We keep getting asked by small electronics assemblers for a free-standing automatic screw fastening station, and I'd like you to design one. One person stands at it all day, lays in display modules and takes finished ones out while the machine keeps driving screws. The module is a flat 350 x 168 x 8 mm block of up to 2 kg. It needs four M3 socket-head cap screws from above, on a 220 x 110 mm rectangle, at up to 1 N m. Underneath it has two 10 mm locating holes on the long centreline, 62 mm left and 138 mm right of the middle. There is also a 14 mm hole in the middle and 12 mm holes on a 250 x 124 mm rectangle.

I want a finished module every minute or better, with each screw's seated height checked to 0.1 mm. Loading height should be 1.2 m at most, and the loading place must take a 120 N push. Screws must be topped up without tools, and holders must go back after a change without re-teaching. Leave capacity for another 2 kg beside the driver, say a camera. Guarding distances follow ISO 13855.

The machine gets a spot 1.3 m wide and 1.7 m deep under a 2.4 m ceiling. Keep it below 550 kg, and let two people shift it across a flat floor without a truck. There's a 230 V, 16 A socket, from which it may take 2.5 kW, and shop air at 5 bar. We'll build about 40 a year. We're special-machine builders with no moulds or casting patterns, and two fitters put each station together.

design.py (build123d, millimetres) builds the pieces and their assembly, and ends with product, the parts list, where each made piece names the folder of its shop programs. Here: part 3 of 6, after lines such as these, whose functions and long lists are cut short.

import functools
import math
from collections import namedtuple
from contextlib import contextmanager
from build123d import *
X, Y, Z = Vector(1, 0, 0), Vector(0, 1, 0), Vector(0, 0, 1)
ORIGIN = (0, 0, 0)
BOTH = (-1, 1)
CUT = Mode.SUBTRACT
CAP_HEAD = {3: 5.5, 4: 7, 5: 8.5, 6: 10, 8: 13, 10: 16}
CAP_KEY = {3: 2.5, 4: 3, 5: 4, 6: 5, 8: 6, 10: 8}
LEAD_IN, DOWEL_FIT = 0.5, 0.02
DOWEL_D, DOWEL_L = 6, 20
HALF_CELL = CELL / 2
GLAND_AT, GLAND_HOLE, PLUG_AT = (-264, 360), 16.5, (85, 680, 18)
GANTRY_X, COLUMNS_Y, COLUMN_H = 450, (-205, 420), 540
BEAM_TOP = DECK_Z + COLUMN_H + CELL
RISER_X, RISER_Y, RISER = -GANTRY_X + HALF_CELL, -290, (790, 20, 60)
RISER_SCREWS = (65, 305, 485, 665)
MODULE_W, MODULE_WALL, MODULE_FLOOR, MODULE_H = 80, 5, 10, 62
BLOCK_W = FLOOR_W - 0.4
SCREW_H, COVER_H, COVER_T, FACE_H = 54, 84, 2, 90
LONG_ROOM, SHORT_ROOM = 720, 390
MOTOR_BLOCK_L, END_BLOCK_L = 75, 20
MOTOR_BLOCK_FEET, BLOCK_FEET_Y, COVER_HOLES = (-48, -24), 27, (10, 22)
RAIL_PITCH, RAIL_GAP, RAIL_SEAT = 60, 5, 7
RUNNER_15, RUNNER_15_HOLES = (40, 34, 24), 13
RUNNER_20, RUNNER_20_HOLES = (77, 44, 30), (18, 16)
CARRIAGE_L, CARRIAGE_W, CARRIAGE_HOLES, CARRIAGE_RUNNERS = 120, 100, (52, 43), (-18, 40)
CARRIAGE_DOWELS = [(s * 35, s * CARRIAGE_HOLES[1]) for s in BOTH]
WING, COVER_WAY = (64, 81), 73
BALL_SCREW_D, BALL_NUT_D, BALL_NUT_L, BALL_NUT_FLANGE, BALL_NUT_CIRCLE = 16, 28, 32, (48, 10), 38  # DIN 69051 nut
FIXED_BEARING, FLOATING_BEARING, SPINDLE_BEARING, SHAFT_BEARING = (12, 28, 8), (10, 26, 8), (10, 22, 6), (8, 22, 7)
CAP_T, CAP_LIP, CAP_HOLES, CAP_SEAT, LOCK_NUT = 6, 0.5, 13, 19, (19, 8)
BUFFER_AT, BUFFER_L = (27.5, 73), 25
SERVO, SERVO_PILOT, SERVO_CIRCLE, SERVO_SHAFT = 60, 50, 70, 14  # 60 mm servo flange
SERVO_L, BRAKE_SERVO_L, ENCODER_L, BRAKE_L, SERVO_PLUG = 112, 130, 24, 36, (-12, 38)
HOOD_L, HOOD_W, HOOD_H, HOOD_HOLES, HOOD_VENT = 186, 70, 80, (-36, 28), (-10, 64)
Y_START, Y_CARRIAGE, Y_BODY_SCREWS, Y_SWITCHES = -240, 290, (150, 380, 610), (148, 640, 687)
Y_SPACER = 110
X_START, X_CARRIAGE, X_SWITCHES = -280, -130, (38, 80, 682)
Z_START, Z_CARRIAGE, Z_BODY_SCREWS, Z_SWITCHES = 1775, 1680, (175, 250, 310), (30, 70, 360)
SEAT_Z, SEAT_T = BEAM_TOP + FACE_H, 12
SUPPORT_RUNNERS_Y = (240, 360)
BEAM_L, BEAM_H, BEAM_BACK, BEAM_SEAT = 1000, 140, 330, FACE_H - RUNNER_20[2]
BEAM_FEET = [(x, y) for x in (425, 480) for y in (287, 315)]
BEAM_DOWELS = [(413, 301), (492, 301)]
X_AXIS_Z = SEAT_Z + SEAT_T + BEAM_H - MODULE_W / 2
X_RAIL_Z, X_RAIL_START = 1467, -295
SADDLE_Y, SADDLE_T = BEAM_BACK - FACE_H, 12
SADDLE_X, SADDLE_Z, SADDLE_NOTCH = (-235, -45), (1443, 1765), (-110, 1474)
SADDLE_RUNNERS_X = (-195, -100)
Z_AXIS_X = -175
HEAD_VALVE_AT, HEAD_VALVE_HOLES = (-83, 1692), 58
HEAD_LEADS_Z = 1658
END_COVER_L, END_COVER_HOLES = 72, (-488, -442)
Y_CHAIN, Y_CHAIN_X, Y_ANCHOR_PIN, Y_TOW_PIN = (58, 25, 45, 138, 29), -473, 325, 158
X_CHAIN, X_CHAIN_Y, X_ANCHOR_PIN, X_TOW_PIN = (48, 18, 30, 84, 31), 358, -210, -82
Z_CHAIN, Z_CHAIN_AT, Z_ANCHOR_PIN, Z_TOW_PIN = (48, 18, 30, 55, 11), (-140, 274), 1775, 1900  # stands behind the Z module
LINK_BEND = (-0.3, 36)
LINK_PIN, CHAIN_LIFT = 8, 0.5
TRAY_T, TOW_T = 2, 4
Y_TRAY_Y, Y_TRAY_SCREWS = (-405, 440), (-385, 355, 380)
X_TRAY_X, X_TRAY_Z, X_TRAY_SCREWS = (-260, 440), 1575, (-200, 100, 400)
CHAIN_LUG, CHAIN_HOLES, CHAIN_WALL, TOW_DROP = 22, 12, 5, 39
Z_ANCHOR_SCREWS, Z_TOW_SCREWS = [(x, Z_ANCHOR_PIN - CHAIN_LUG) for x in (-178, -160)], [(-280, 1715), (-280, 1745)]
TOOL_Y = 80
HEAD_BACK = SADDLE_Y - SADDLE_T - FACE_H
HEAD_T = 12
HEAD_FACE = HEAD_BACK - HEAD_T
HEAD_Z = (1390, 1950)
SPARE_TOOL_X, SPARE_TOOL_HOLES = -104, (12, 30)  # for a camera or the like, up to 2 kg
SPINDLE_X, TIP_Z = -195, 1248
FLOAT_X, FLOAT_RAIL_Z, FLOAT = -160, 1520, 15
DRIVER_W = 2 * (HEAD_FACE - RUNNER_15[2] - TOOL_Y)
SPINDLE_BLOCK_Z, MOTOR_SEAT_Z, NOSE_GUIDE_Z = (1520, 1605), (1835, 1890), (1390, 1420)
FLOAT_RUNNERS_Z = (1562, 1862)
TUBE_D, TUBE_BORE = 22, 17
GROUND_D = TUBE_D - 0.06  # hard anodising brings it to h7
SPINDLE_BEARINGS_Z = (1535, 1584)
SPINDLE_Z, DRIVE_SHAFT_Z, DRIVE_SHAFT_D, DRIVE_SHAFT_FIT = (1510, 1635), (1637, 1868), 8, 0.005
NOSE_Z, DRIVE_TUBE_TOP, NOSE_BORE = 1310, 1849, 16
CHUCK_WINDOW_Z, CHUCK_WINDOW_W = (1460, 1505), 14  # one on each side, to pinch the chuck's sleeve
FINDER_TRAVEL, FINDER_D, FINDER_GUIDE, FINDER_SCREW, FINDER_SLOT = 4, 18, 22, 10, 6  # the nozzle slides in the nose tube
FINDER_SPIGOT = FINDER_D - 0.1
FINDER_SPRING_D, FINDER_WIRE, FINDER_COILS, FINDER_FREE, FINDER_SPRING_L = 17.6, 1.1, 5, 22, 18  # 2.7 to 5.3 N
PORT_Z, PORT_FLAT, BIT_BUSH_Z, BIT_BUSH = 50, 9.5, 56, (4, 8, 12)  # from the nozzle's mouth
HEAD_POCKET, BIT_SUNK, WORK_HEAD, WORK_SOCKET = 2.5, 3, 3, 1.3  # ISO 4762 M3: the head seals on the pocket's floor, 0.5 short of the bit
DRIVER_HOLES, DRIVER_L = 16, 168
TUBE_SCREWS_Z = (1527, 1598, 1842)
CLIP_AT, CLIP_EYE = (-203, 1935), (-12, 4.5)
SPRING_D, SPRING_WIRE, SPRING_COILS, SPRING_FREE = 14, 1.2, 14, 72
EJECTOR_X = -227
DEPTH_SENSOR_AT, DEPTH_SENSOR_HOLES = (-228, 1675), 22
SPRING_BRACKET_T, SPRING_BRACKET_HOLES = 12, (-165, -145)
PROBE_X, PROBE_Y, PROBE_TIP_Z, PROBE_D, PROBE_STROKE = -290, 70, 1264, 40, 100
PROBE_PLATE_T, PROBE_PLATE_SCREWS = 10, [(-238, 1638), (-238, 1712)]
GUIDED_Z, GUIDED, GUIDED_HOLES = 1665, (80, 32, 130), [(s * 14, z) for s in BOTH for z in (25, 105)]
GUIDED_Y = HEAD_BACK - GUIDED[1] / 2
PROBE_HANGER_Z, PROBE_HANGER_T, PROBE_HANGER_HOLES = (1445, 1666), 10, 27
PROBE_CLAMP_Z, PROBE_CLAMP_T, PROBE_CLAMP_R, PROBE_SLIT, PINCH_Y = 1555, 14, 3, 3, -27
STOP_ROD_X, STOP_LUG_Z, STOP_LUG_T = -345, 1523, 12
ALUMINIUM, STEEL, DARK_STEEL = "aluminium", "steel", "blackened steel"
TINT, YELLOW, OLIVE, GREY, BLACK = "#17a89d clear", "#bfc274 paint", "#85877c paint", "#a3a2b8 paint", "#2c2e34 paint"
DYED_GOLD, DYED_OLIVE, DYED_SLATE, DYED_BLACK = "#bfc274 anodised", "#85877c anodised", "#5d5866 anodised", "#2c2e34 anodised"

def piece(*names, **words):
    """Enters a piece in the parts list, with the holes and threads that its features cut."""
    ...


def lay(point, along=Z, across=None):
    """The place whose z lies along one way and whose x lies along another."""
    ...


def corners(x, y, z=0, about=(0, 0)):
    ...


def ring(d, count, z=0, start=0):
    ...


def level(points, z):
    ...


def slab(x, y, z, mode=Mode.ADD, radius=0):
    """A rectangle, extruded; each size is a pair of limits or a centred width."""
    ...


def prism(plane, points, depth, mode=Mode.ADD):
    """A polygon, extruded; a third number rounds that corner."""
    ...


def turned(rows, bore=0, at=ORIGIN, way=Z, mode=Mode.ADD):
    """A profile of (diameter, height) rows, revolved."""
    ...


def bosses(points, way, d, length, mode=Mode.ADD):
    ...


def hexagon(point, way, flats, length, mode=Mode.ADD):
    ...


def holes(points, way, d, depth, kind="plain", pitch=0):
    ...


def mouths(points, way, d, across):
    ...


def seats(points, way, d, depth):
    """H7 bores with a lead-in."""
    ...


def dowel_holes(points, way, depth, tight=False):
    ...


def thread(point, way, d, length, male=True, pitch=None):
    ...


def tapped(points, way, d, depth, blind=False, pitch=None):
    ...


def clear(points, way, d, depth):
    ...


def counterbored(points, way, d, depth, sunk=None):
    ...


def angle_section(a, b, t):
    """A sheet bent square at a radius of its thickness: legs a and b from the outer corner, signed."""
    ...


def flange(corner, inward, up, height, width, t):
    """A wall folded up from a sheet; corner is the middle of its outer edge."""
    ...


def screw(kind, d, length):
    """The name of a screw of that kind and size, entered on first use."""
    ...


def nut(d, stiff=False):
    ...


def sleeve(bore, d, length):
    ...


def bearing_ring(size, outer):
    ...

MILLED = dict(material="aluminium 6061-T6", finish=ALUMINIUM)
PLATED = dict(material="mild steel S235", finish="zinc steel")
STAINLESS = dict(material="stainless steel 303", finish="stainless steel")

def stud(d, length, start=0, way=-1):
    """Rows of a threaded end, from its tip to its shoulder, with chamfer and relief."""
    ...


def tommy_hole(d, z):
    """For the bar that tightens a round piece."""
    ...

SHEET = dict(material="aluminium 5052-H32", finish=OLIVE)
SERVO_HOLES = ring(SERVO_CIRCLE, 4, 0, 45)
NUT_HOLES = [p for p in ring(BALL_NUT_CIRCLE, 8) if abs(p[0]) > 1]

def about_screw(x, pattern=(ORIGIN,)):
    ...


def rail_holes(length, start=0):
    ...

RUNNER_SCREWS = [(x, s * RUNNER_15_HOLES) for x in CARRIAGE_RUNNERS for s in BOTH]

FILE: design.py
@piece("Carriage", **MILLED)
def make_carriage():
    floor, (under, top), half = MODULE_FLOOR + RUNNER_15[2], WING, CARRIAGE_L / 2
    with BuildPart() as part:
        slab(CARRIAGE_L, CARRIAGE_W, (under, FACE_H))
        slab(CARRIAGE_L, 66, (floor, under))
        slab(CARRIAGE_L, COVER_WAY, (top, FACE_H), CUT)  # the cover strip passes through here
        seats(about_screw(-half), X, BALL_NUT_D, BALL_NUT_L + 1)
        holes(about_screw(-half), X, BALL_SCREW_D + 2, CARRIAGE_L)
        tapped(about_screw(-half, NUT_HOLES), X, 5, 12, True)
        counterbored(level(RUNNER_SCREWS, top), -Z, 4, top - floor, 12)
        tapped(corners(*CARRIAGE_HOLES, FACE_H), -Z, 6, 14, True)
        dowel_holes(level(CARRIAGE_DOWELS, FACE_H), -Z, FACE_H - under, True)
    return part.part


@piece("Motor block", **MILLED)
def make_motor_block():
    with BuildPart() as part:
        slab((-MOTOR_BLOCK_L, 0), BLOCK_W, (MODULE_FLOOR, COVER_H))
        seats(about_screw(0), -X, FIXED_BEARING[1], 2 * FIXED_BEARING[2])
        holes(about_screw(0), -X, 24, MOTOR_BLOCK_L)
        seats(about_screw(-MOTOR_BLOCK_L), X, SERVO_PILOT, MOTOR_BLOCK_L - CAP_SEAT)
        slab((-62, -26), 22, (SCREW_H, COVER_H), CUT, 7)  # key window for the coupling
        clear(about_screw(0, corners(CAP_HOLES, CAP_HOLES)), -X, 4, CAP_SEAT)
        tapped(about_screw(-MOTOR_BLOCK_L, SERVO_HOLES), X, 5, 12, True)
        tapped([(x, s * BLOCK_FEET_Y, MODULE_FLOOR) for x in MOTOR_BLOCK_FEET for s in BOTH], Z, 6, 13, True)
        tapped([(x, s * y, COVER_H) for x, y in ((-COVER_HOLES[0], COVER_HOLES[1]), HOOD_HOLES) for s in BOTH], -Z, 4, 8, True)
        tapped([(0, *BUFFER_AT)], -X, 4, 10, True)
    return part.part


@piece("End block", **MILLED)
def make_end_block():
    with BuildPart() as part:
        slab((0, END_BLOCK_L), BLOCK_W, (MODULE_FLOOR, COVER_H))
        seats(about_screw(0), X, FLOATING_BEARING[1], 12.5)  # the bearing slides 0.5 as the screw warms
        holes(about_screw(0), X, 22, END_BLOCK_L)
        tapped([(END_BLOCK_L / 2, s * BLOCK_FEET_Y, MODULE_FLOOR) for s in BOTH], Z, 6, 13, True)
        tapped([(COVER_HOLES[0], s * COVER_HOLES[1], COVER_H) for s in BOTH], -Z, 4, 8, True)
        tapped([(0, *BUFFER_AT)], X, 4, 10, True)
    return part.part


@piece("Bearing cap", **MILLED)
def make_bearing_cap():
    with BuildPart() as part:
        slab(38, 38, (0, CAP_T), radius=4)
        bosses([ORIGIN], -Z, FIXED_BEARING[1] - 0.8, CAP_LIP)  # bears on the outer ring, whatever the seat's depth
        holes([(0, 0, CAP_T)], -Z, 23, CAP_T + CAP_LIP)
        tapped(corners(CAP_HOLES, CAP_HOLES, CAP_T), -Z, 4, CAP_T)
    return part.part


def ball_screw(room):
    """z runs along it from the fixed bearing's shoulder; the ball track is left out."""
    with BuildPart() as part:
        seat = room + 4
        end = seat + FLOATING_BEARING[2]
        turned([(9, -44), (10, -43.5), (10, -25), (12, -25), (12, 0), (BALL_SCREW_D, 0), (BALL_SCREW_D, seat - 1), (14, seat), (10, seat), (10, end), (8, end), (8, end + 1.05), (10, end + 1.05), (10, end + 3.5), (9, end + 4)])
        thread((0, 0, -25), Z, 12, 9, pitch=1)
    return part.part


def ball_nut():
    flange_d, t = BALL_NUT_FLANGE
    with BuildPart() as part:
        turned([(flange_d, -t), (flange_d, 0), (BALL_NUT_D - 0.04, 0), (BALL_NUT_D - 0.04, BALL_NUT_L)], BALL_SCREW_D + 0.1)
        slab(60, 40, 100, Mode.INTERSECT)
        clear(NUT_HOLES, -Z, 5, t)
    return part.part


LONG_SET = dict(bought="ball screw 16 x 10, 720 long, machined ends, with flanged nut", material="steel", finish=STEEL)
SHORT_SET = dict(bought="ball screw 16 x 5, 390 long, machined ends, with flanged nut", material="steel", finish=STEEL)


@piece("Long ball screw", grams=1150, **LONG_SET)
def make_long_ball_screw():
    return ball_screw(LONG_ROOM)


@piece("Long ball nut", grams=170, **LONG_SET)
def make_long_ball_nut():
    return ball_nut()


@piece("Short ball screw", grams=620, **SHORT_SET)
def make_short_ball_screw():
    return ball_screw(SHORT_ROOM)


@piece("Short ball nut", grams=170, **SHORT_SET)
def make_short_ball_nut():
    return ball_nut()


ANGULAR = dict(bought="angular contact ball bearing 7001, 12 x 28 x 8", material="steel", finish=STEEL)


@piece("Fixed inner ring", grams=8, **ANGULAR)
def make_fixed_inner_ring():
    return bearing_ring(FIXED_BEARING, False)


@piece("Fixed outer ring", grams=14, **ANGULAR)
def make_fixed_outer_ring():
    return bearing_ring(FIXED_BEARING, True)


@piece("Lock nut", bought="self-locking bearing lock nut M12 x 1", material="steel", finish=DARK_STEEL, grams=12)
def make_lock_nut():
    flats, length = LOCK_NUT
    with BuildPart() as part:
        hexagon(ORIGIN, Z, flats, length - 1)
        bosses([ORIGIN], Z, 17, length)
        tapped([ORIGIN], Z, 12, length, pitch=1)
    return part.part


@piece("Floating inner ring", bought="BEARING 6000")
def make_floating_inner_ring():
    return bearing_ring(FLOATING_BEARING, False)


@piece("Floating outer ring", bought="BEARING 6000")
def make_floating_outer_ring():
    return bearing_ring(FLOATING_BEARING, True)


@piece("Shaft clip", bought="DIN6799 8")
def make_shaft_clip():
    with BuildPart() as part:
        turned([(16, 0), (16, 1)], 8)
        slab((0, 8), 6.8, (0, 1), CUT)
    return part.part


def coupling(d, length, bores):
    with BuildPart() as part:
        third = length / 3
        turned([(d, 0), (d, third), (d - 2, third), (d - 2, 2 * third), (d, 2 * third), (d, length)])
        turned([(bores[0], 0), (bores[0], length / 2), (bores[1], length / 2), (bores[1], length)], mode=CUT)
        for z in (0, 2 * third + 1):
            slab((0, d), 1, (z, z + third - 1), CUT)
    return part.part


@piece("Servo coupling", bought="flexible jaw clamp coupling 30 x 35, bores 14 and 10, 6 N m", material="aluminium", finish=ALUMINIUM, grams=50)
def make_servo_coupling():
    return coupling(30, 35, (SERVO_SHAFT, 10))

def servo_can(z):
    slab(SERVO, SERVO, z, radius=3)
    for x, y, _ in corners(SERVO / 2, SERVO / 2):
        slab((x - 11, x + 11), (y - 11, y + 11), z, CUT, 5)


def servo_stator(length):
    with BuildPart() as part:
        servo_can((-length, -7))
        slab(SERVO, SERVO, (-7, 0), radius=4)
        turned([(SERVO_PILOT - 0.04, 0), (SERVO_PILOT - 0.04, 3)])
        turned([(14.1, -length), (14.1, 10 - length), (31, 10 - length), (31, -12), (14.1, -12), (14.1, 3)], mode=CUT)
        clear(SERVO_HOLES, -Z, 5, 7)
    return part.part


def servo_rotor(stator, length):
    with BuildPart() as part:
        d = SERVO_SHAFT
        turned([(30, 10 - length), (30, 12 - length), (d, 12 - length), (d, 10.1 - stator), (30, 10.1 - stator), (30, -12.1), (d, -12.1), (d, 29.5), (d - 1, 30)])
        if length - stator > ENCODER_L:
            turned([(40, -stator - 12), (40, -stator - 8)])  # brake disc
    return part.part


def servo_encoder(length):
    with BuildPart() as part:
        servo_can((-length, ENCODER_L - length))
        slab((SERVO_PLUG[0] - 7, SERVO_PLUG[0] + 7), (20, SERVO_PLUG[1]), (3 - length, ENCODER_L - 3 - length))  # keyed socket for power, brake and encoder
        holes([(0, 0, ENCODER_L - length)], -Z, 34, ENCODER_L - 8)
    return part.part


SERVO_400 = "servo motor 230 V 400 W, 1.27 N m, 3000 rpm, 17-bit absolute encoder"
SERVO_200 = "servo motor 230 V 200 W, 0.64 N m, 3000 rpm, 24 V brake, 17-bit absolute encoder"
BRAKE_STATOR_L = BRAKE_SERVO_L - ENCODER_L - BRAKE_L


@piece("Servo stator", bought=SERVO_400, material="aluminium", finish=BLACK, grams=850)
def make_servo_stator():
    return servo_stator(SERVO_L - ENCODER_L)


@piece("Servo rotor", bought=SERVO_400, material="steel", finish=STEEL, grams=380)
def make_servo_rotor():
    return servo_rotor(SERVO_L - ENCODER_L, SERVO_L)


@piece("Servo encoder", bought=SERVO_400, material="PA6", finish="black plastic", grams=70)
def make_servo_encoder():
    return servo_encoder(SERVO_L)


@piece("Z stator", bought=SERVO_200, material="aluminium", finish=BLACK, grams=600)
def make_z_stator():
    return servo_stator(BRAKE_STATOR_L)


@piece("Z rotor", bought=SERVO_200, material="steel", finish=STEEL, grams=330)
def make_z_rotor():
    return servo_rotor(BRAKE_STATOR_L, BRAKE_SERVO_L)


@piece("Z brake", bought=SERVO_200, material="steel", finish=BLACK, grams=400)
def make_z_brake():
    top = -BRAKE_STATOR_L
    with BuildPart() as part:
        servo_can((top - BRAKE_L, top))
        turned([(16, top - BRAKE_L), (16, top - 12.2), (42, top - 12.2), (42, top - 7.8), (16, top - 7.8), (16, top)], mode=CUT)
    return part.part


@piece("Z encoder", bought=SERVO_200, material="PA6", finish="black plastic", grams=70)
def make_z_encoder():
    return servo_encoder(BRAKE_SERVO_L)


@piece("Buffer", bought="rubber buffer 12 x 25, stud M4", material="rubber", finish="black rubber", grams=6)
def make_buffer():
    with BuildPart() as part:
        turned([(4, -8), (4, 0), (12, 0), (12, BUFFER_L - 3), (8, BUFFER_L)])
        thread(ORIGIN, -Z, 4, 8)
    return part.part


@piece("Buffer spacer", **STAINLESS)
def make_buffer_spacer():
    with BuildPart() as part:
        turned([*stud(4, 9), (12, 0), (12, Y_SPACER - 0.5), (11, Y_SPACER)])
        tapped([(0, 0, Y_SPACER)], -Z, 4, 10, True)
        tommy_hole(12, Y_SPACER / 2)
    return part.part


@piece("Limit switch", bought="flat inductive sensor 24 V, PNP, range 4 mm on all metals", material="PA6", finish="black plastic", grams=10)
def make_limit_switch():
    with BuildPart() as part:
        slab(26, 12, (0, 8), radius=1)
        counterbored([(0, 0, 8)], -Z, 3, 8, 3)
    return part.part


def cover_screws(room, z):
    return [(x, s * COVER_HOLES[1], z) for x in (-COVER_HOLES[0], room + COVER_HOLES[0]) for s in BOTH]


def cover_strip(room):
    with BuildPart() as part:
        slab((-END_BLOCK_L, room + END_BLOCK_L), 70, (0, COVER_T), radius=2)
        clear(cover_screws(room, 0), Z, 4, COVER_T)
    return part.part


@piece("Long cover", **SHEET)
def make_long_cover():
    return cover_strip(LONG_ROOM)


@piece("Short cover", **SHEET)
def make_short_cover():
    return cover_strip(SHORT_ROOM)


LID_SCREWS = [(HOOD_HOLES[0], s * HOOD_HOLES[1]) for s in BOTH]


@piece("Coupling lid", **SHEET)
def make_coupling_lid():
    with BuildPart() as part:
        slab((-MOTOR_BLOCK_L, -END_BLOCK_L - 1), 70, (0, COVER_T), radius=2)
        clear(level(LID_SCREWS, 0), Z, 4, COVER_T)
    return part.part


HOOD_END = -MOTOR_BLOCK_L - HOOD_L


@piece("Motor hood", **SHEET)
def make_motor_hood():
    """Drawn upside down, as it is folded."""
    t, side = COVER_T, (HOOD_END + 3 * COVER_T, -MOTOR_BLOCK_L - 3)
    with BuildPart() as part:
        slab((HOOD_END + 2 * t, -MOTOR_BLOCK_L), HOOD_W - 4 * t, (0, t))
        slab((-MOTOR_BLOCK_L, -END_BLOCK_L - 1), HOOD_W, (0, t))
        for s in BOTH:
            flange((sum(side) / 2, s * HOOD_W / 2, 0), Y * -s, Z, HOOD_H, side[1] - side[0], t)
            slab((side[1], -MOTOR_BLOCK_L), (s * (HOOD_W / 2 - 3 * t), s * HOOD_W), (0, t), CUT)
        flange((HOOD_END, 0, 0), X, Z, HOOD_H, HOOD_W - 4 * t, t)
        clear(level(LID_SCREWS, 0), Z, 4, t)
        holes([(HOOD_END, *HOOD_VENT)], X, GLAND_HOLE, t)
    return part.part


@piece("Vent plug", bought="vent plug M16 x 1.5", material="PA6", finish="grey plastic", grams=6)
def make_vent_plug():
    with BuildPart() as part:
        turned([(16, -8), (16, 0), (20, 0), (20, 6), (16, 8)])
        thread(ORIGIN, -Z, 16, 8, pitch=1.5)
    return part.part


# ---------------------------------------------------------------- gantry

@piece("Rail riser", **MILLED)
def make_rail_riser():
    length, width, height = RISER
    with BuildPart() as part:
        slab((0, length), width, (0, height))
        tapped([(x, 0, height) for x in rail_holes(length)], -Z, 5, 12, True)
        counterbored([(x, 0, height) for x in RISER_SCREWS], -Z, 6, height, 30)
    return part.part


DRIVE_SEAT_SCREWS = corners(*CARRIAGE_HOLES[::-1], about=(GANTRY_X, Y_CARRIAGE))
IDLE_SEAT_SCREWS = [p for y in SUPPORT_RUNNERS_Y for p in corners(*RUNNER_20_HOLES[::-1], about=(RISER_X, y))]
TOW_SCREWS = [(Y_CHAIN_X + s * CHAIN_HOLES, 226) for s in BOTH]


@piece("Drive seat", **MILLED)
def make_drive_seat():
    with BuildPart() as part:
        slab((GANTRY_X - 53, GANTRY_X + 53), (Y_CARRIAGE - 62, Y_CARRIAGE + 62), (0, SEAT_T), radius=3)
        counterbored(level(DRIVE_SEAT_SCREWS, SEAT_T), -Z, 6, SEAT_T)
        counterbored(level(BEAM_FEET, 0), Z, 6, SEAT_T)
        dowel_holes(level(BEAM_DOWELS, SEAT_T), -Z, SEAT_T)
        dowel_holes([(GANTRY_X - v, Y_CARRIAGE + u, 0) for u, v in CARRIAGE_DOWELS], Z, SEAT_T)
    return part.part


@piece("Idle seat", **MILLED)
def make_idle_seat():
    with BuildPart() as part:
        slab((-GANTRY_X - 53, RISER_X + 25), (SUPPORT_RUNNERS_Y[0] - 27, SUPPORT_RUNNERS_Y[1] + 27), (0, SEAT_T), radius=3)
        counterbored(level(IDLE_SEAT_SCREWS, SEAT_T), -Z, 5, SEAT_T)
        counterbored([(-x, y, 0) for x, y in BEAM_FEET], Z, 6, SEAT_T)
        dowel_holes([(-x, y, SEAT_T) for x, y in BEAM_DOWELS], -Z, SEAT_T)
        tapped(level(TOW_SCREWS, SEAT_T), -Z, 5, SEAT_T)
    return part.part


SADDLE_SCREWS = corners(*CARRIAGE_HOLES, about=(X_CARRIAGE, X_AXIS_Z))
SADDLE_RUNNER_SCREWS = [p for x in SADDLE_RUNNERS_X for p in corners(*RUNNER_20_HOLES, about=(x, X_RAIL_Z)) if p[0] < SADDLE_NOTCH[0] or p[1] > SADDLE_NOTCH[1]]
HEAD_VALVE_SCREWS = [(HEAD_VALVE_AT[0], HEAD_VALVE_AT[1] + s * HEAD_VALVE_HOLES) for s in BOTH]
ARM_X = X_TOW_PIN - CHAIN_LUG


@piece("Saddle", **MILLED)
def make_saddle():
    (left, right), (low, top), (step_x, step_z), t = SADDLE_X, SADDLE_Z, SADDLE_NOTCH, SADDLE_T
    with BuildPart() as part:
        prism(Plane.XY, [(left, low, 3), (step_x, low, 3), (step_x, step_z, 7), (right, step_z, 3), (right, top, 3), (left, top, 3)], (0, t))
        counterbored(level(SADDLE_SCREWS, t), -Z, 6, t)
        counterbored(level(SADDLE_RUNNER_SCREWS, t), -Z, 5, t)
        tapped([(Z_AXIS_X + s * HALF_CELL, Z_START - u, t) for u in Z_BODY_SCREWS for s in BOTH], -Z, 6, t)
        tapped(level(HEAD_VALVE_SCREWS, t), -Z, 4, t)
        holes([(*HEAD_VALVE_AT, 0)], Z, 24, t)
        holes([(HEAD_VALVE_AT[0], HEAD_LEADS_Z, 0)], Z, 34, t)
        dowel_holes([(X_CARRIAGE + u, X_AXIS_Z + v, 0) for u, v in CARRIAGE_DOWELS], Z, t)
        tapped(level(Z_ANCHOR_SCREWS, t), -Z, 5, t)
        tapped([(ARM_X + s * 10, top, t / 2) for s in BOTH], -Y, 5, 12, True)
    return part.part


END_COVER_Y, BEAM_ROOF = BEAM_BACK - COVER_H - 4, X_AXIS_Z + MODULE_W / 2
X_PLUG = (X_START - MOTOR_BLOCK_L - SERVO_L + ENCODER_L / 2, X_AXIS_Z + SERVO_PLUG[0])


@piece("End cover", material="aluminium 5052-H32", finish=ALUMINIUM)
def make_end_cover():
    """The origin's y and z are its outer corner."""
    t = COVER_T
    with BuildPart() as part:
        prism(Plane.YZ, angle_section(70, 2 - BEAM_H, t), (-BEAM_L / 2 - 2, END_COVER_L - BEAM_L / 2 - 2))
        clear([(x, BEAM_BACK - 30 - END_COVER_Y, 0) for x in END_COVER_HOLES], -Z, 4, t)
        holes([(X_PLUG[0], 0, X_PLUG[1] - BEAM_ROOF - t)], Y, 25, t)
    return part.part


@piece("Y tray", **SHEET)
def make_y_tray():
    with BuildPart() as part:
        slab((Y_CHAIN_X - 31, Y_CHAIN_X + 31), Y_TRAY_Y, (0, TRAY_T), radius=3)
        clear([(-GANTRY_X - HALF_CELL, y, 0) for y in Y_TRAY_SCREWS], Z, 5, TRAY_T)
    return part.part


X_ANCHOR = [(X_ANCHOR_PIN - CHAIN_LUG, X_CHAIN_Y + s * CHAIN_HOLES) for s in BOTH]


@piece("X tray", **SHEET)
def make_x_tray():
    """The origin's y and z are its outer corner."""
    with BuildPart() as part:
        prism(Plane.YZ, angle_section(54, -32, TRAY_T), X_TRAY_X)
        clear([(x, 0, -17 - TRAY_T) for x in X_TRAY_SCREWS], Y, 5, TRAY_T)
        clear([(x, y - BEAM_BACK, 0) for x, y in X_ANCHOR], -Z, 5, TRAY_T)
    return part.part


Y_PIN_Z, X_PIN_Z = (z + TRAY_T + CHAIN_LIFT + size[1] / 2 for z, size in ((BEAM_TOP, Y_CHAIN), (X_TRAY_Z, X_CHAIN)))
Y_TOW_Z, X_TOW_Z = Y_PIN_Z + 2 * Y_CHAIN[3], SADDLE_Z[1] - CHAIN_LIFT - X_CHAIN[1] / 2
TOW_Y, TOW_Z = Y_TOW_PIN + CHAIN_LUG, Y_TOW_Z - TOW_DROP
Z_TOW_X = Z_CHAIN_AT[0] - 2 * Z_CHAIN[3]
Z_ANCHOR_FACE, Z_TOW_FACE = Z_CHAIN_AT[0] + Z_CHAIN[1] / 2 + CHAIN_LIFT, Z_TOW_X - Z_CHAIN[1] / 2 - CHAIN_LIFT
Z_TOW_FOOT = (Z_TOW_FACE, HEAD_BACK + PROBE_PLATE_T, sum(z for _, z in Z_TOW_SCREWS) / 2)


@piece("Tow bracket", **PLATED)
def make_tow_bracket():
    """The origin's y and z are its outer corner."""
    with BuildPart() as part:
        prism(Plane.YZ, angle_section(TOW_SCREWS[0][1] + 10 - TOW_Y, TOW_Z + 10 - SEAT_Z - SEAT_T, TOW_T), 42)
        clear([(s * CHAIN_HOLES, TOW_SCREWS[0][1] - TOW_Y, 0) for s in BOTH], Z, 5, TOW_T)
        clear([(s * CHAIN_HOLES, 0, TOW_Z - SEAT_Z - SEAT_T) for s in BOTH], Y, 5, TOW_T)
    return part.part


@piece("Tow arm", **PLATED)
def make_tow_arm():
    with BuildPart() as part:
        slab(36, (SADDLE_Y - SADDLE_T - 2, X_CHAIN_Y + 24), (0, TOW_T), radius=3)
        clear([(s * 10, SADDLE_Y - SADDLE_T / 2, 0) for s in BOTH] + [(0, X_CHAIN_Y + s * CHAIN_HOLES, 0) for s in BOTH], Z, 5, TOW_T)
    return part.part


@piece("Z anchor bracket", **PLATED)
def make_z_anchor_bracket():
    """The origin's y and z are its outer corner."""
    corner, reach = Z_ANCHOR_FACE + TOW_T, Z_CHAIN_AT[1] - SADDLE_Y
    with BuildPart() as part:
        prism(Plane.YZ, angle_section(60, reach + CHAIN_HOLES + 10, TOW_T), 22)
        clear([(0, corner - x, 0) for x, _ in Z_ANCHOR_SCREWS], Z, 5, TOW_T)
        clear([(0, 0, reach + s * CHAIN_HOLES) for s in BOTH], Y, 5, TOW_T)
    return part.part


@piece("Z tow bracket", **PLATED)
def make_z_tow_bracket():
    """The origin's x and z are its outer corner. Its arm slants up, to pass over the X beam at the foot of the stroke."""
    (face, back, middle), t, half = Z_TOW_FOOT, TOW_T, 25
    reach, rise = Z_CHAIN_AT[1] - back, Z_TOW_PIN - CHAIN_LUG - middle
    with BuildPart() as part:
        prism(Plane.XZ, angle_section(32, 3 * t, t), 2 * half)
        prism(Plane.YZ, [(-half, 3 * t), (half, 3 * t), (half, 22, 6), (rise + 11, reach - 40, 6), (rise + 11, reach + 22, 3), (rise - 11, reach + 22, 3), (rise - 11, reach - 16, 6), (-half, 26, 6)], (0, t))
        clear([(face - x, z - middle, 0) for x, z in Z_TOW_SCREWS], Z, 5, t)
        clear([(0, rise, reach + s * CHAIN_HOLES) for s in BOTH], X, 5, t)
    return part.part


def chain_cheeks(size, outline, eye=None, pin=None):
    """Both side plates: at the eye they lap outside the link before, at the pin inside the next."""
    half, height = size[0] / 2, size[1]
    lap = height / math.cos(math.radians(LINK_BEND[1] / 2))
    for s in BOTH:
        prism(Plane.XY, outline, tuple(sorted((s * half, s * (half - CHAIN_WALL)))))
        bosses([(x, 0, s * half) for x in (eye, pin) if x is not None], Z * -s, height, CHAIN_WALL)
        if eye is not None:
            holes([(eye, 0, 0)], Z * s, lap, half - 2.3)
            holes([(eye, 0, 0)], Z * s, LINK_PIN, half)
        if pin is not None:
            holes([(pin, 0, s * half)], Z * -s, lap, 2.7)
            bosses([(pin, 0, s * half)], Z * -s, LINK_PIN - 0.2, CHAIN_WALL)


def cheek_outline(size, length):
    return [(0, -size[1] / 2), (length, -size[1] / 2), (length, size[1] / 2), (0, size[1] / 2)][::1 if length > 0 else -1]


def chain_link(size):
    """x runs from the eye to the pin, y toward the middle of the loop."""
    width, height, pitch = size[:3]
    with BuildPart() as part:
        chain_cheeks(size, cheek_outline(size, pitch), 0, pitch)
        for y in (3 - height / 2, height / 2 - 1.5):
            slab((height / 2 + 1.5, pitch - height / 2 - 1.5), (y, y + 1.5), width - CHAIN_WALL)
    return part.part


def comb(width, x, y):
    """The teeth that the cables are tied to."""
    for k in range(-2, 3):
        slab((x, x + math.copysign(10, x)), (y, y + 2), (k * width / 6 - 2.5, k * width / 6 + 2.5))


def chain_foot(size, length, bolts):
    """An end bracket that is screwed down; with a negative length it lies behind its pins."""
    width, height = size[:2]
    low = -height / 2 - CHAIN_LIFT
    with BuildPart() as part:
        chain_cheeks(size, cheek_outline(size, length), **{"eye" if length > 0 else "pin": 0})
        slab((math.copysign(height / 2 + 2, length), length), (low, low + 2), width)
        comb(width, length, low)
        clear([(x, low, z) for x, z in bolts], Y, 5, 2)
    return part.part


Y_CHAIN_SET = dict(bought="energy chain 58 x 25, pitch 45, R138, with end brackets and strain relief combs", material="PA6", finish="#9c9bb0 plastic", grams=18)
X_CHAIN_SET = dict(bought="energy chain 48 x 18, pitch 30, R84, with end brackets and strain relief combs", material="PA6", finish="#26332f plastic", grams=9)
Z_CHAIN_SET = dict(X_CHAIN_SET, bought="energy chain 48 x 18, pitch 30, R55, with end brackets and strain relief combs")


@piece("Y chain link", **Y_CHAIN_SET)
def make_y_chain_link():
    return chain_link(Y_CHAIN)


@piece("Y chain anchor", **Y_CHAIN_SET)
def make_y_chain_anchor():
    return chain_foot(Y_CHAIN, -75, [(Y_ANCHOR_PIN - y, Y_CHAIN_X + GANTRY_X + HALF_CELL) for y in Y_TRAY_SCREWS[1:]])


@piece("Y chain tow end", **Y_CHAIN_SET)
def make_y_chain_tow_end():
    width, height = Y_CHAIN[:2]
    with BuildPart() as part:
        chain_cheeks(Y_CHAIN, cheek_outline(Y_CHAIN, CHAIN_LUG), 0)
        slab((CHAIN_LUG - 3, CHAIN_LUG), (height / 2 - 1, TOW_DROP + 10), width)
        comb(width, CHAIN_LUG, height / 2 - 1)
        clear([(CHAIN_LUG, TOW_DROP, s * CHAIN_HOLES) for s in BOTH], -X, 5, 3)
    return part.part


@piece("X chain link", **X_CHAIN_SET)
def make_x_chain_link():
    return chain_link(X_CHAIN)


@piece("X chain anchor", **X_CHAIN_SET)
def make_x_chain_anchor():
    return chain_foot(X_CHAIN, -CHAIN_LUG - 8, [(-CHAIN_LUG, s * CHAIN_HOLES) for s in BOTH])


@piece("X chain tow end", **X_CHAIN_SET)
def make_x_chain_tow_end():
    return chain_foot(X_CHAIN, CHAIN_LUG + 8, [(CHAIN_LUG, s * CHAIN_HOLES) for s in BOTH])


@piece("Z chain link", **Z_CHAIN_SET)
def make_z_chain_link():
    return chain_link(Z_CHAIN)


@piece("Z chain anchor", **Z_CHAIN_SET)
def make_z_chain_anchor():
    return chain_foot(Z_CHAIN, -CHAIN_LUG - 8, [(-CHAIN_LUG, s * CHAIN_HOLES) for s in BOTH])


@piece("Z chain tow end", **Z_CHAIN_SET)
def make_z_chain_tow_end():
    return chain_foot(Z_CHAIN, CHAIN_LUG + 8, [(CHAIN_LUG, s * CHAIN_HOLES) for s in BOTH])


@piece("Head valve", bought="valve block 24 V 4 W with bus node, 2 valves and 12 inputs", material="aluminium", finish=GREY, grams=420)
def make_head_valve():
    with BuildPart() as part:
        slab(62, 134, (0, 28), radius=3)
        for x in (-11, 11):
            slab((x - 1, x + 1), 134, (26, 28), CUT)
        bosses([(x, -48, 28) for x in (-21, 21)], Z, 12, 8)
        holes(corners(21, 16, 28, (0, 14)), -Z, 6, 2)  # hand overrides
        counterbored([(0, s * HEAD_VALVE_HOLES, 28) for s in BOTH], -Z, 4, 28, 8)
    return part.part


# ---------------------------------------------------------------- screwdriver: blocks have their origin on the spindle's axis

GOLD = dict(material="aluminium 6061-T6", finish=DYED_GOLD)
FLOAT_SIDE, REACH = FLOAT_X - SPINDLE_X, HEAD_FACE - TOOL_Y
HEAD_SCREWS = corners(*CARRIAGE_HOLES[::-1], about=(Z_AXIS_X, Z_CARRIAGE))
DEPTH_SENSOR_SCREWS = [(DEPTH_SENSOR_AT[0], DEPTH_SENSOR_AT[1] + s * DEPTH_SENSOR_HOLES) for s in BOTH]
FLOAT_HOLES = [FLOAT_SIDE + s * RUNNER_15_HOLES for s in BOTH]


def extent(pair):
    return pair[1] - pair[0]


@piece("Head plate", **GOLD)
def make_head_plate():
    (low, top), t = HEAD_Z, HEAD_T
    left, right, a, b = SPINDLE_X - 15, FLOAT_X + 25, Z_CARRIAGE - 66, Z_CARRIAGE + 66
    wing_left, wing_right = PROBE_X + GUIDED[0] / 2 + 2, SPARE_TOOL_X + 20
    with BuildPart() as part:
        prism(Plane.XY, [(left, low, 3), (right, low, 3), (right, a - 14, 9), (wing_right, a), (wing_right, b), (right, b + 14, 9), (right, top), (left, top), (left, b, 9), (wing_left, b, 3), (wing_left, a, 3), (left, a, 9)], (0, t))
        counterbored(level(HEAD_SCREWS, t), -Z, 6, t)
        dowel_holes([(Z_AXIS_X + v, Z_CARRIAGE - u, 0) for u, v in CARRIAGE_DOWELS], Z, t)
        counterbored(level(PROBE_PLATE_SCREWS, t), -Z, 5, t)
        tapped([(FLOAT_X, z, t) for z in rail_holes(SHORT_ROOM - 2 * RAIL_GAP, FLOAT_RAIL_Z)] + level([*DEPTH_SENSOR_SCREWS, CLIP_AT], t), -Z, 4, t)
        tapped([(SPINDLE_X + x, sum(NOSE_GUIDE_Z) / 2, t) for x in FLOAT_HOLES], -Z, 4, t)
        tapped([(x, top, t / 2) for x in SPRING_BRACKET_HOLES], -Y, 5, 12, True)
        tapped(corners(*SPARE_TOOL_HOLES, t, (SPARE_TOOL_X, Z_CARRIAGE)), -Z, 5, t)
    return part.part


def float_block(left, heights, runner_z, set_screws):
    height, front = extent(heights), -DRIVER_W / 2
    slab((left, FLOAT_SIDE + 22), DRIVER_W, (0, height), radius=3)
    seats([(0, 0, height)], -Z, TUBE_D, height)
    mouths([ORIGIN], Z, TUBE_D, TUBE_D + 2 * LEAD_IN)
    counterbored([(x, front, runner_z - heights[0]) for x in FLOAT_HOLES], Y, 4, DRIVER_W, 9)
    tapped([(0, front, z - heights[0]) for z in set_screws], Y, 5, 12)


@piece("Spindle block", **GOLD)
def make_spindle_block():
    with BuildPart() as part:
        float_block(-45, SPINDLE_BLOCK_Z, FLOAT_RUNNERS_Z[0], TUBE_SCREWS_Z[:2])
        tapped([(EJECTOR_X - SPINDLE_X, 0, 0)], Z, 6, 10, True)
    return part.part


@piece("Motor seat", **GOLD)
def make_motor_seat():
    height = extent(MOTOR_SEAT_Z)
    with BuildPart() as part:
        float_block(-DRIVER_W / 2, MOTOR_SEAT_Z, FLOAT_RUNNERS_Z[1], TUBE_SCREWS_Z[2:])
        tapped(corners(DRIVER_HOLES, DRIVER_HOLES, height), -Z, 3, 8, True)
        tapped([(FLOAT_SIDE, 0, height)], -Z, 6, 12, True)
        holes([(0, -DRIVER_W / 2, height - 14)], Y, 7, 13)  # key hole for the coupling
    return part.part


@piece("Nose guide", **GOLD)
def make_nose_guide():
    height = extent(NOSE_GUIDE_Z)
    with BuildPart() as part:
        prism(Plane.XY, [(-17, -17, 16), (FLOAT_SIDE + 22, -17, 3), (FLOAT_SIDE + 22, REACH), (-17, REACH)], (0, height))
        seats([(0, 0, height)], -Z, 25, height)
        counterbored([(x, -17, height / 2) for x in FLOAT_HOLES], Y, 4, REACH + 17, REACH + 17 - 30)
    return part.part


@piece("Nose bush", bought="wrapped plain bush 22 x 25 x 30", material="bronze", finish="brass", grams=25)
def make_nose_bush():
    return sleeve(TUBE_D + 0.04, 25, extent(NOSE_GUIDE_Z))


def ground_tube(bore, length):
    """Tube that is faced, chamfered and ground outside."""
    turned([(GROUND_D - 1, 0), (GROUND_D, 0.5), (GROUND_D, length - 0.5), (GROUND_D - 1, length)], bore)


# From the nose tube's lower end; the guide screw's head rests in the foot of its slot
GUIDE_SLOT = (FINDER_SCREW - CAP_HEAD[3] / 2, FINDER_SCREW + FINDER_TRAVEL + CAP_HEAD[3] / 2 + 0.5)
CHUCK_WINDOW = tuple(z - NOSE_Z for z in CHUCK_WINDOW_Z)


@piece("Nose tube", **GOLD)
def make_nose_tube():
    with BuildPart() as part:
        ground_tube(NOSE_BORE, SPINDLE_BEARINGS_Z[0] - NOSE_Z)
        seats([ORIGIN], Z, FINDER_D, FINDER_GUIDE + FINDER_SPRING_L)
        for ends, width, both_walls in ((GUIDE_SLOT, FINDER_SLOT, False), (CHUCK_WINDOW, CHUCK_WINDOW_W, True)):
            with BuildSketch(Plane.YZ), Locations((0, sum(ends) / 2)):
                SlotOverall(extent(ends), width, 90)
            extrude(amount=TUBE_D, both=both_walls, mode=CUT)
    return part.part


DRIVE_TUBE_Z = SPINDLE_BEARINGS_Z[1] + SPINDLE_BEARING[2]


@piece("Drive tube", **GOLD)
def make_drive_tube():
    with BuildPart() as part:
        ground_tube(TUBE_BORE, DRIVE_TUBE_TOP - DRIVE_TUBE_Z)
    return part.part


SPACER_Z = SPINDLE_BEARINGS_Z[0] + SPINDLE_BEARING[2]


@piece("Bearing spacer", **MILLED)
def make_bearing_spacer():
    length, d = SPINDLE_BEARINGS_Z[1] - SPACER_Z, TUBE_D - 0.1
    with BuildPart() as part:
        turned([(d - 1, 0), (d, 0.5), (d, length - 0.5), (d - 1, length)])
        holes([ORIGIN], Z, 18, length)
    return part.part


@piece("Spindle", material="alloy steel 42CrMo4", finish=DARK_STEEL)
def make_spindle():
    a, b = SPACER_Z - SPINDLE_Z[0], SPINDLE_BEARINGS_Z[1] - SPINDLE_Z[0]
    length = extent(SPINDLE_Z)
    with BuildPart() as part:
        turned([(9, 0), (10.01, 1), (10.01, a), (13, a), (13, b), (10.01, b), (10.01, b + 8), (8, b + 10), (8, length - 0.5), (7, length)])
        tapped([ORIGIN], Z, 6, 10, True)
    return part.part


@piece("Drive shaft", **STAINLESS)
def make_drive_shaft():
    length, d = extent(DRIVE_SHAFT_Z), DRIVE_SHAFT_D + DRIVE_SHAFT_FIT
    with BuildPart() as part:
        turned([(d - 1, 0), (d, 0.5), (d, length - 0.5), (d - 1, length)])
    return part.part


@piece("Spindle inner ring", bought="BEARING 6900")
def make_spindle_inner_ring():
    return bearing_ring(SPINDLE_BEARING, False)


@piece("Spindle outer ring", bought="BEARING 6900")
def make_spindle_outer_ring():
    return bearing_ring(SPINDLE_BEARING, True)


@piece("Shaft inner ring", bought="BEARING 608")
def make_shaft_inner_ring():
    return bearing_ring(SHAFT_BEARING, False)


@piece("Shaft outer ring", bought="BEARING 608")
def make_shaft_outer_ring():
    return bearing_ring(SHAFT_BEARING, True)


@piece("Rigid coupling", bought="rigid clamp coupling 16 x 22, bores 8, 5 N m", material="steel", finish=STEEL, grams=24)
def make_rigid_coupling():
    with BuildPart() as part:
        turned([(15, 0), (16, 0.5), (16, 21.5), (15, 22)], DRIVE_SHAFT_D)
        slab((0, 8), 1, (0, 22), CUT)
    return part.part


@piece("Cross coupling", bought="Oldham clamp coupling 16 x 22, bores 8, 3 N m", material="steel", finish=STEEL, grams=20)
def make_cross_coupling():
    return coupling(16, 22, (8, 8))


@piece("Bit chuck", bought="quick-change ball chuck for 6.35 hexagon bits, spring clip, stud M6", material="steel", finish=DARK_STEEL, grams=35)
def make_bit_chuck():
    with BuildPart() as part:
        turned([(12, -40), (14, -38), (14, -20), (11, -20), (11, 0), (6, 0), (6, 8)])
        hexagon((0, 0, -40), Z, 6.35, 25, CUT)  # ISO 1173 F 6.3
        thread(ORIGIN, Z, 6, 8)
    return part.part


@piece("Bit", bought="screwdriver bit, hexagon 2.5 mm, shank E 6.3, ground stem 4, 244 long", material="steel", finish=DARK_STEEL, grams=28)
def make_bit():
    length = SPINDLE_Z[0] - 15 - TIP_Z - BIT_SUNK
    with BuildPart() as part:
        hexagon(ORIGIN, Z, CAP_KEY[3], 5)
        turned([(3, 4), (3, PORT_Z - 2), (BIT_BUSH[0] - 0.04, PORT_Z), (BIT_BUSH[0] - 0.04, length - 30)])
        hexagon((0, 0, length - 30), Z, 6.35, 30)
    return part.part


@piece("Nozzle", material="brass C360", finish="brass")
def make_nozzle():
    """Holds the screw square by its head, and gives way as the bit enters the socket."""
    tube_end, spigot = NOSE_Z - TIP_Z, FINDER_SPIGOT
    collar, top = tube_end - FINDER_TRAVEL, tube_end + FINDER_GUIDE
    with BuildPart() as part:
        turned([(8, 0), (8, 13), (15, 18), (15, collar - 16), (TUBE_D, collar - 16), (TUBE_D, collar), (spigot, collar), (spigot, top - 0.5), (spigot - 0.6, top)])
        slab((-TUBE_D, -PORT_FLAT), TUBE_D, (0, top), CUT)  # the elbow's gasket seals on this flat
        holes([ORIGIN], Z, 4, PORT_Z - 5)
        holes([ORIGIN], Z, CAP_HEAD[3] + 0.2, HEAD_POCKET)  # takes the head of an M3 cap screw
        mouths([ORIGIN], Z, CAP_HEAD[3] + 0.2, CAP_HEAD[3] + 0.2 + 2 * LEAD_IN)
        holes([(0, 0, top)], -Z, 6, top - PORT_Z + 6)
        seats([(0, 0, top)], -Z, BIT_BUSH[1], top - BIT_BUSH_Z)
        tapped([(-PORT_FLAT, 0, PORT_Z)], X, 5, 8)
        tapped([(spigot / 2, 0, tube_end + FINDER_SCREW)], -X, 3, 5.5)
    return part.part


@piece("Bit bush", bought="sintered bronze bush 4 x 8 x 12", material="bronze", finish="brass", grams=3)
def make_bit_bush():
    """Centres the bit, and closes the vacuum room."""
    bore, d, length = BIT_BUSH
    return sleeve(bore, d + 0.03, length)


@piece("Finder spring", material="spring steel", finish=DARK_STEEL)
def make_finder_spring():
    return sleeve(FINDER_SPRING_D - 2 * FINDER_WIRE, FINDER_SPRING_D, FINDER_SPRING_L)


@piece("Cable clip", bought="P-clip for 7 mm cable, M4", material="PA6", finish="black plastic", grams=1)
def make_cable_clip():
    x, z = CLIP_EYE
    with BuildPart() as part:
        slab((x, 5), 10, (0, 2))
        bosses([(x, -5, z)], Y, 2 * z, 10)
        holes([(x, -5, z)], Y, 7, 10)
        clear([ORIGIN], Z, 4, 2)
    return part.part


@piece("Elbow", bought="push-in elbow M5 for 4 mm tube", material="brass", finish="nickel", grams=5)
def make_elbow():
    with BuildPart() as part:
        turned([(5, -4), (5, 0), (9, 0), (9, 14)])
        bosses([(0, 0, 9)], X, 8, 16)
        holes([(0, 0, -4)], Z, 2.5, 14)
        holes([(0, 0, 9)], X, 2.4, 16)
        thread(ORIGIN, -Z, 5, 4)
    return part.part


@piece("Ejector", bought="in-line vacuum ejector with vacuum switch 24 V, stud M6", material="PA6", finish=YELLOW, grams=15)
def make_ejector():
    with BuildPart() as part:
        turned([(9, -58), (9, -50), (13, -48), (13, 0), (6, 0), (6, 8)])
        thread(ORIGIN, Z, 6, 8)
    return part.part


NUTRUNNER = "servo screwdriver motor 48 V 100 W with encoder, planetary gearbox 5:1, torque sensor and high-flex cable 7 mm"


@piece("Torque sensor", bought=NUTRUNNER, material="steel", finish=YELLOW, grams=110)
def make_torque_sensor():
    with BuildPart() as part:
        slab(40, 40, (0, 4), radius=3)
        turned([(TUBE_D - 0.04, -2), (TUBE_D - 0.04, 4), (26, 4), (26, 20), (34, 20), (34, 25)])
        holes([(0, 0, -2)], Z, 8.1, 27)
        clear(corners(DRIVER_HOLES, DRIVER_HOLES), Z, 3, 4)
    return part.part


@piece("Planetary ring", bought=NUTRUNNER, material="steel", finish=YELLOW, grams=80)
def make_planetary_ring():
    with BuildPart() as part:
        turned([(34, 25), (34, 60)], 28)
    return part.part


@piece("Planet carrier", bought=NUTRUNNER, material="steel", finish=STEEL, grams=90)
def make_planet_carrier():
    with BuildPart() as part:
        turned([(7, -20), (8, -19.5), (8, 25.1), (27.9, 25.1), (27.9, 42)])
        bosses(ring(17.5, 3, 42), Z, 10, 14)
    return part.part


@piece("Driver stator", bought=NUTRUNNER, material="aluminium", finish=YELLOW, grams=280)
def make_driver_stator():
    with BuildPart() as part:
        turned([(34, 60), (34, 140), (32, 140), (32, DRIVER_L - 8), (14, DRIVER_L - 8), (14, DRIVER_L)])  # the encoder and its socket are on top
        turned([(7.1, 60), (7.1, 68), (17, 68), (17, 132), (7.1, 132), (7.1, 144), (24, 144), (24, 150)], mode=CUT)
    return part.part


@piece("Driver rotor", bought=NUTRUNNER, material="steel", finish=STEEL, grams=110)
def make_driver_rotor():
    with BuildPart() as part:
        turned([(7, 43), (7, 68.1), (16, 68.1), (16, 131.9), (7, 131.9), (7, 146), (22, 146), (22, 148)])
    return part.part


@piece("Spring bracket", **GOLD)
def make_spring_bracket():
    t = SPRING_BRACKET_T
    with BuildPart() as part:
        slab((FLOAT_SIDE - 14, FLOAT_SIDE + 25), (-13, REACH + HEAD_T), (0, t), radius=3)
        holes([(FLOAT_SIDE, 0, 0)], Z, 8.5, t)
        counterbored([(x - SPINDLE_X, REACH + HEAD_T / 2, t) for x in SPRING_BRACKET_HOLES], -Z, 5, t, 2)
    return part.part


SPRING_L = HEAD_Z[1] - MOTOR_SEAT_Z[1]


@piece("Spring rod", **STAINLESS)
def make_spring_rod():
    shoulder = SPRING_L - FLOAT
    with BuildPart() as part:
        turned([*stud(6, 10), (10, 0), (10, shoulder), (8, shoulder), (8, SPRING_L + 4), *stud(8, 32, SPRING_L + 4, 1)[::-1]])
        tommy_hole(10, 10)
    return part.part


@piece("Adjuster", **GOLD)
def make_adjuster():
    with BuildPart() as part:
        turned([(15, 0), (16, 0.5), (16, 79), (14, 80)])
        tapped([ORIGIN], Z, 8, 22, True)
        tommy_hole(16, 70)
    return part.part


@piece("Float spring", material="spring steel", finish=DARK_STEEL)
def make_float_spring():
    return sleeve(SPRING_D - 2 * SPRING_WIRE, SPRING_D, SPRING_L)


@piece("Depth sensor", bought="laser distance sensor 24 V, 0.01 mm", material="ABS", finish=YELLOW, grams=90)
def make_depth_sensor():
    with BuildPart() as part:
        slab(24, 88, (0, 50), radius=4)
        counterbored([(0, s * DEPTH_SENSOR_HOLES, 50) for s in BOTH], -Z, 4, 50, 20)
        holes([(0, -44, 40)], Y, 10, 1)
    return part.part


# ---------------------------------------------------------------- height probe: x is measured from its axis

SHADED = dict(material="aluminium 6061-T6", finish=DYED_BLACK)
GUIDED_CYLINDER = dict(bought="guided air cylinder 16 x 100 with end lock and two reed switches", material="aluminium")
STOP_SIDE = STOP_ROD_X - PROBE_X
HANGER_BACK = GUIDED_Y - GUIDED[1] / 2 - 1
HANGER_FACE = HANGER_BACK - PROBE_HANGER_T
STOP_ROD_Y = HANGER_BACK - PROBE_HANGER_T / 2
STOP_FOOT_Z = PROBE_HANGER_Z[0] + 15
STOP_ROD_L = STOP_LUG_Z + STOP_LUG_T + PROBE_STROKE - STOP_FOOT_Z
LUG_SCREWS = [(STOP_SIDE + s * 6, STOP_LUG_Z + STOP_LUG_T / 2) for s in BOTH]
HANGER_SCREWS = [(s * PROBE_HANGER_HOLES, GUIDED_Z - 7) for s in BOTH]
CLAMP_SCREWS = [(s * 22, PROBE_CLAMP_Z + PROBE_CLAMP_T / 2) for s in BOTH]


@piece("Probe plate", **SHADED)
def make_probe_plate():
    t = PROBE_PLATE_T
    with BuildPart() as part:
        slab((STOP_SIDE - 13, Z_AXIS_X - CARRIAGE_W / 2 - 2 - PROBE_X), (STOP_LUG_Z - 6, GUIDED_Z + 115), (0, t), radius=3)
        tapped([(x, GUIDED_Z + z, t) for x, z in GUIDED_HOLES] + [(x - PROBE_X, z, t) for x, z in PROBE_PLATE_SCREWS + Z_TOW_SCREWS], -Z, 5, t)
        clear(level(LUG_SCREWS, t), -Z, 4, t)
    return part.part


@piece("Probe cylinder", finish=ALUMINIUM, grams=620, **GUIDED_CYLINDER)
def make_probe_cylinder():
    width, depth, height = GUIDED
    with BuildPart() as part:
        slab(width, depth, (0, height), radius=2)
        holes([(s * 29, 0, 0) for s in BOTH], Z, 10.1, height)
        turned([(8.1, 0), (8.1, 12), (16.1, 12), (16.1, 20 + PROBE_STROKE)], mode=CUT)
        counterbored([(x, -depth / 2, z) for x, z in GUIDED_HOLES], Y, 5, depth, 6)
        bosses([(s * 8, 0, height) for s in BOTH], Z, 9, 12)
        holes([(-4, -depth / 2, 78), (22, -depth / 2, 60)], Y, 5, 3)  # plugged side ports
        bosses([(-width / 2, 0, height - 16)], -X, 18, 10)  # without air, the end lock's sprung bolt holds the slide up
    return part.part


@piece("Probe piston", finish=STEEL, grams=290, **GUIDED_CYLINDER)
def make_probe_piston():
    width, depth, height = GUIDED
    with BuildPart() as part:
        slab(width - 2, (-depth / 2 - 1, depth / 2 - 3), (-13, -1))
        bosses([(s * 29, 0, -1) for s in BOTH], Z, 10, height + 10)
        turned([(8, -1), (8, 12 + PROBE_STROKE), (16, 12 + PROBE_STROKE), (16, 20 + PROBE_STROKE)])
        tapped([(x, -depth / 2 - 1, z - GUIDED_Z) for x, z in HANGER_SCREWS], Y, 5, 12)
    return part.part


@piece("Probe hanger", **SHADED)
def make_probe_hanger():
    (low, top), t = PROBE_HANGER_Z, PROBE_HANGER_T
    with BuildPart() as part:
        prism(Plane.XY, [(STOP_SIDE - 8, low), (20, low, 3), (35, low + 60), (35, top, 3), (-35, top, 3), (-35, STOP_FOOT_Z, 7), (STOP_SIDE - 8, STOP_FOOT_Z)], (0, t))
        clear(level(HANGER_SCREWS + CLAMP_SCREWS, t), -Z, 5, t)
        tapped([(STOP_SIDE, low, t / 2)], Y, 5, STOP_FOOT_Z - low)
    return part.part

@piece("Probe clamp", **MILLED)
def make_probe_clamp():
    t, back = PROBE_CLAMP_T, HANGER_FACE - PROBE_Y
    with BuildPart() as part:
        slab(58, (-34, back), (0, t), radius=PROBE_CLAMP_R)
        seats([(0, 0, t)], -Z, PROBE_D, t)
        slab(PROBE_SLIT, (-34, 0), (0, t), CUT)
        tapped([(x, back, t / 2) for x, _ in CLAMP_SCREWS], -Y, 5, 10, True)
        counterbored([(-29, PINCH_Y, t / 2)], X, 5, 28, 14)
        tapped([(29, PINCH_Y, t / 2)], -X, 5, 27.5)
    return part.part


@piece("Height probe", bought="digital contact gauge 24 V, 0.01 mm, with long stylus", material="aluminium", finish=GREY, grams=650)
def make_height_probe():
    with BuildPart() as part:
        turned([(3, 0), (5, 3), (5, 128), (42, 128), (42, 148), (24, 148), (24, 160), (32, 164), (32, 204), (PROBE_D, 210), (PROBE_D, 420), (34, 426), (16, 426), (16, 440)])
        bosses([(0, 0, 154)], X, 10, 36)
        bosses([(36, 0, 148)], Z, 11, 28)
    return part.part


@piece("Stop lug", **MILLED)
def make_stop_lug():
    with BuildPart() as part:
        slab(24, (-10, HEAD_BACK - STOP_ROD_Y), (0, STOP_LUG_T))
        holes([ORIGIN], Z, 9, STOP_LUG_T)
        tapped([(x - STOP_SIDE, HEAD_BACK - STOP_ROD_Y, STOP_LUG_T / 2) for x, _ in LUG_SCREWS], -Y, 4, 12, True)
    return part.part


@piece("Stop rod", **STAINLESS)
def make_stop_rod():
    with BuildPart() as part:
        turned([*stud(5, 9), (8, 0), (8, STOP_ROD_L), *stud(5, 9, STOP_ROD_L, 1)[::-1]])
        tommy_hole(8, STOP_ROD_L - 10)
    return part.part


# ---------------------------------------------------------------- putting it together

PLACES, BODIES = {}, {"frame": []}
JOINS, JOINTS, STOPS, LOOPS, COUPLES, DRIVES, ORDER = [], [], [], [], [], [], []
bench = {"frame": Location(), "body": "frame", "steps": ORDER}


@contextmanager
def working(**changes):
    before = dict(bench)
    bench.update(changes)
    yield
    bench.update(before)


def on(body=None, at=Location()):
    """What follows belongs to that body, and is placed from that origin."""
    return working(body=body or bench["body"], frame=bench["frame"] * at)


def spot(point):
    return [round(v, 3) for v in (bench["frame"] * Pos(Vector(point))).position]


def heading(way):
    return [round(v, 6) for v in (bench["frame"] * Pos(way)).position - bench["frame"].position]


def put(name, place=Location(), body=None):
    PLACES.setdefault(name, []).append(bench["frame"] * place)
    copy = f"{name}-{len(PLACES[name])}"
    BODIES.setdefault(body or bench["body"], []).append(copy)
    return copy


def step(copies, *moves, **words):
    """The copies go in together; the moves lead from their place outward."""
    if len(moves) == 1:
        words.update({"from": heading(moves[0].normalized()), "travel": moves[0].length})
    elif moves:
        words["path"] = [heading(move) for move in moves]
    bench["steps"].append({"put": copies, **words})
    return copies


def fit(name, place=Location(), *moves, **words):
    return step([put(name, place)], *moves, **words)[0]


@contextmanager
def group(name, *moves):
    """What follows is built aside, and then goes in as one."""
    steps = []
    with working(steps=steps):
        yield
    bench["steps"].append({"group": name, "steps": steps})
    step(["@" + name], *moves)


def screws(kind, d, length, points, way, travel=None):
    """Screws whose heads bear at the points and face that way."""
    return step([put(screw(kind, d, length), lay(p, way)) for p in points], way * (travel or length + 35))


def bolts(points, way, grip, *out):
    """M5 screws with nuts; out leads on from a place that is shut in."""
    name = screw("Button", 5, 2 * math.ceil(grip / 2) + 8)
    step([put(name, lay(p, way)) for p in points], way * (grip + (30 if out else 10)), *out)
    step([put(nut(5, True), lay(Vector(p) - way * grip, -way)) for p in points], way * -(20 if out else 10), *out)


def slot_nuts(d, points, way, along):
    for p in points:
        fit(f"Slot nut M{d}", lay(p, way, along), way * 20, turn={"at": spot(p), "axis": heading(way), "angle": 90})


def join(a, b, how):
    JOINS.append([a, b, how])


def press(copies, into):
    for copy in copies:
        join(copy, into, "press")


def dowels(points, way, into):
    """Pressed half their length into the face on which the points lie."""
    press(step([put("Dowel", lay(Vector(p) - way * DOWEL_L / 2, way)) for p in points], way * 30), into)


def joint(name, kind, base, moves, at, axis, travel=None, **words):
    if travel:
        words["range"] = list(travel)
    JOINTS.append({"name": name, "type": kind, "on": base, "moves": moves, "at": spot(at), "axis": heading(axis), **words})


def drive(name, by, rated, peak, speed, brake=False):
    DRIVES.append({"joint": name, "by": list(by), "rated": rated, "peak": peak, "speed": speed, "brake": brake})
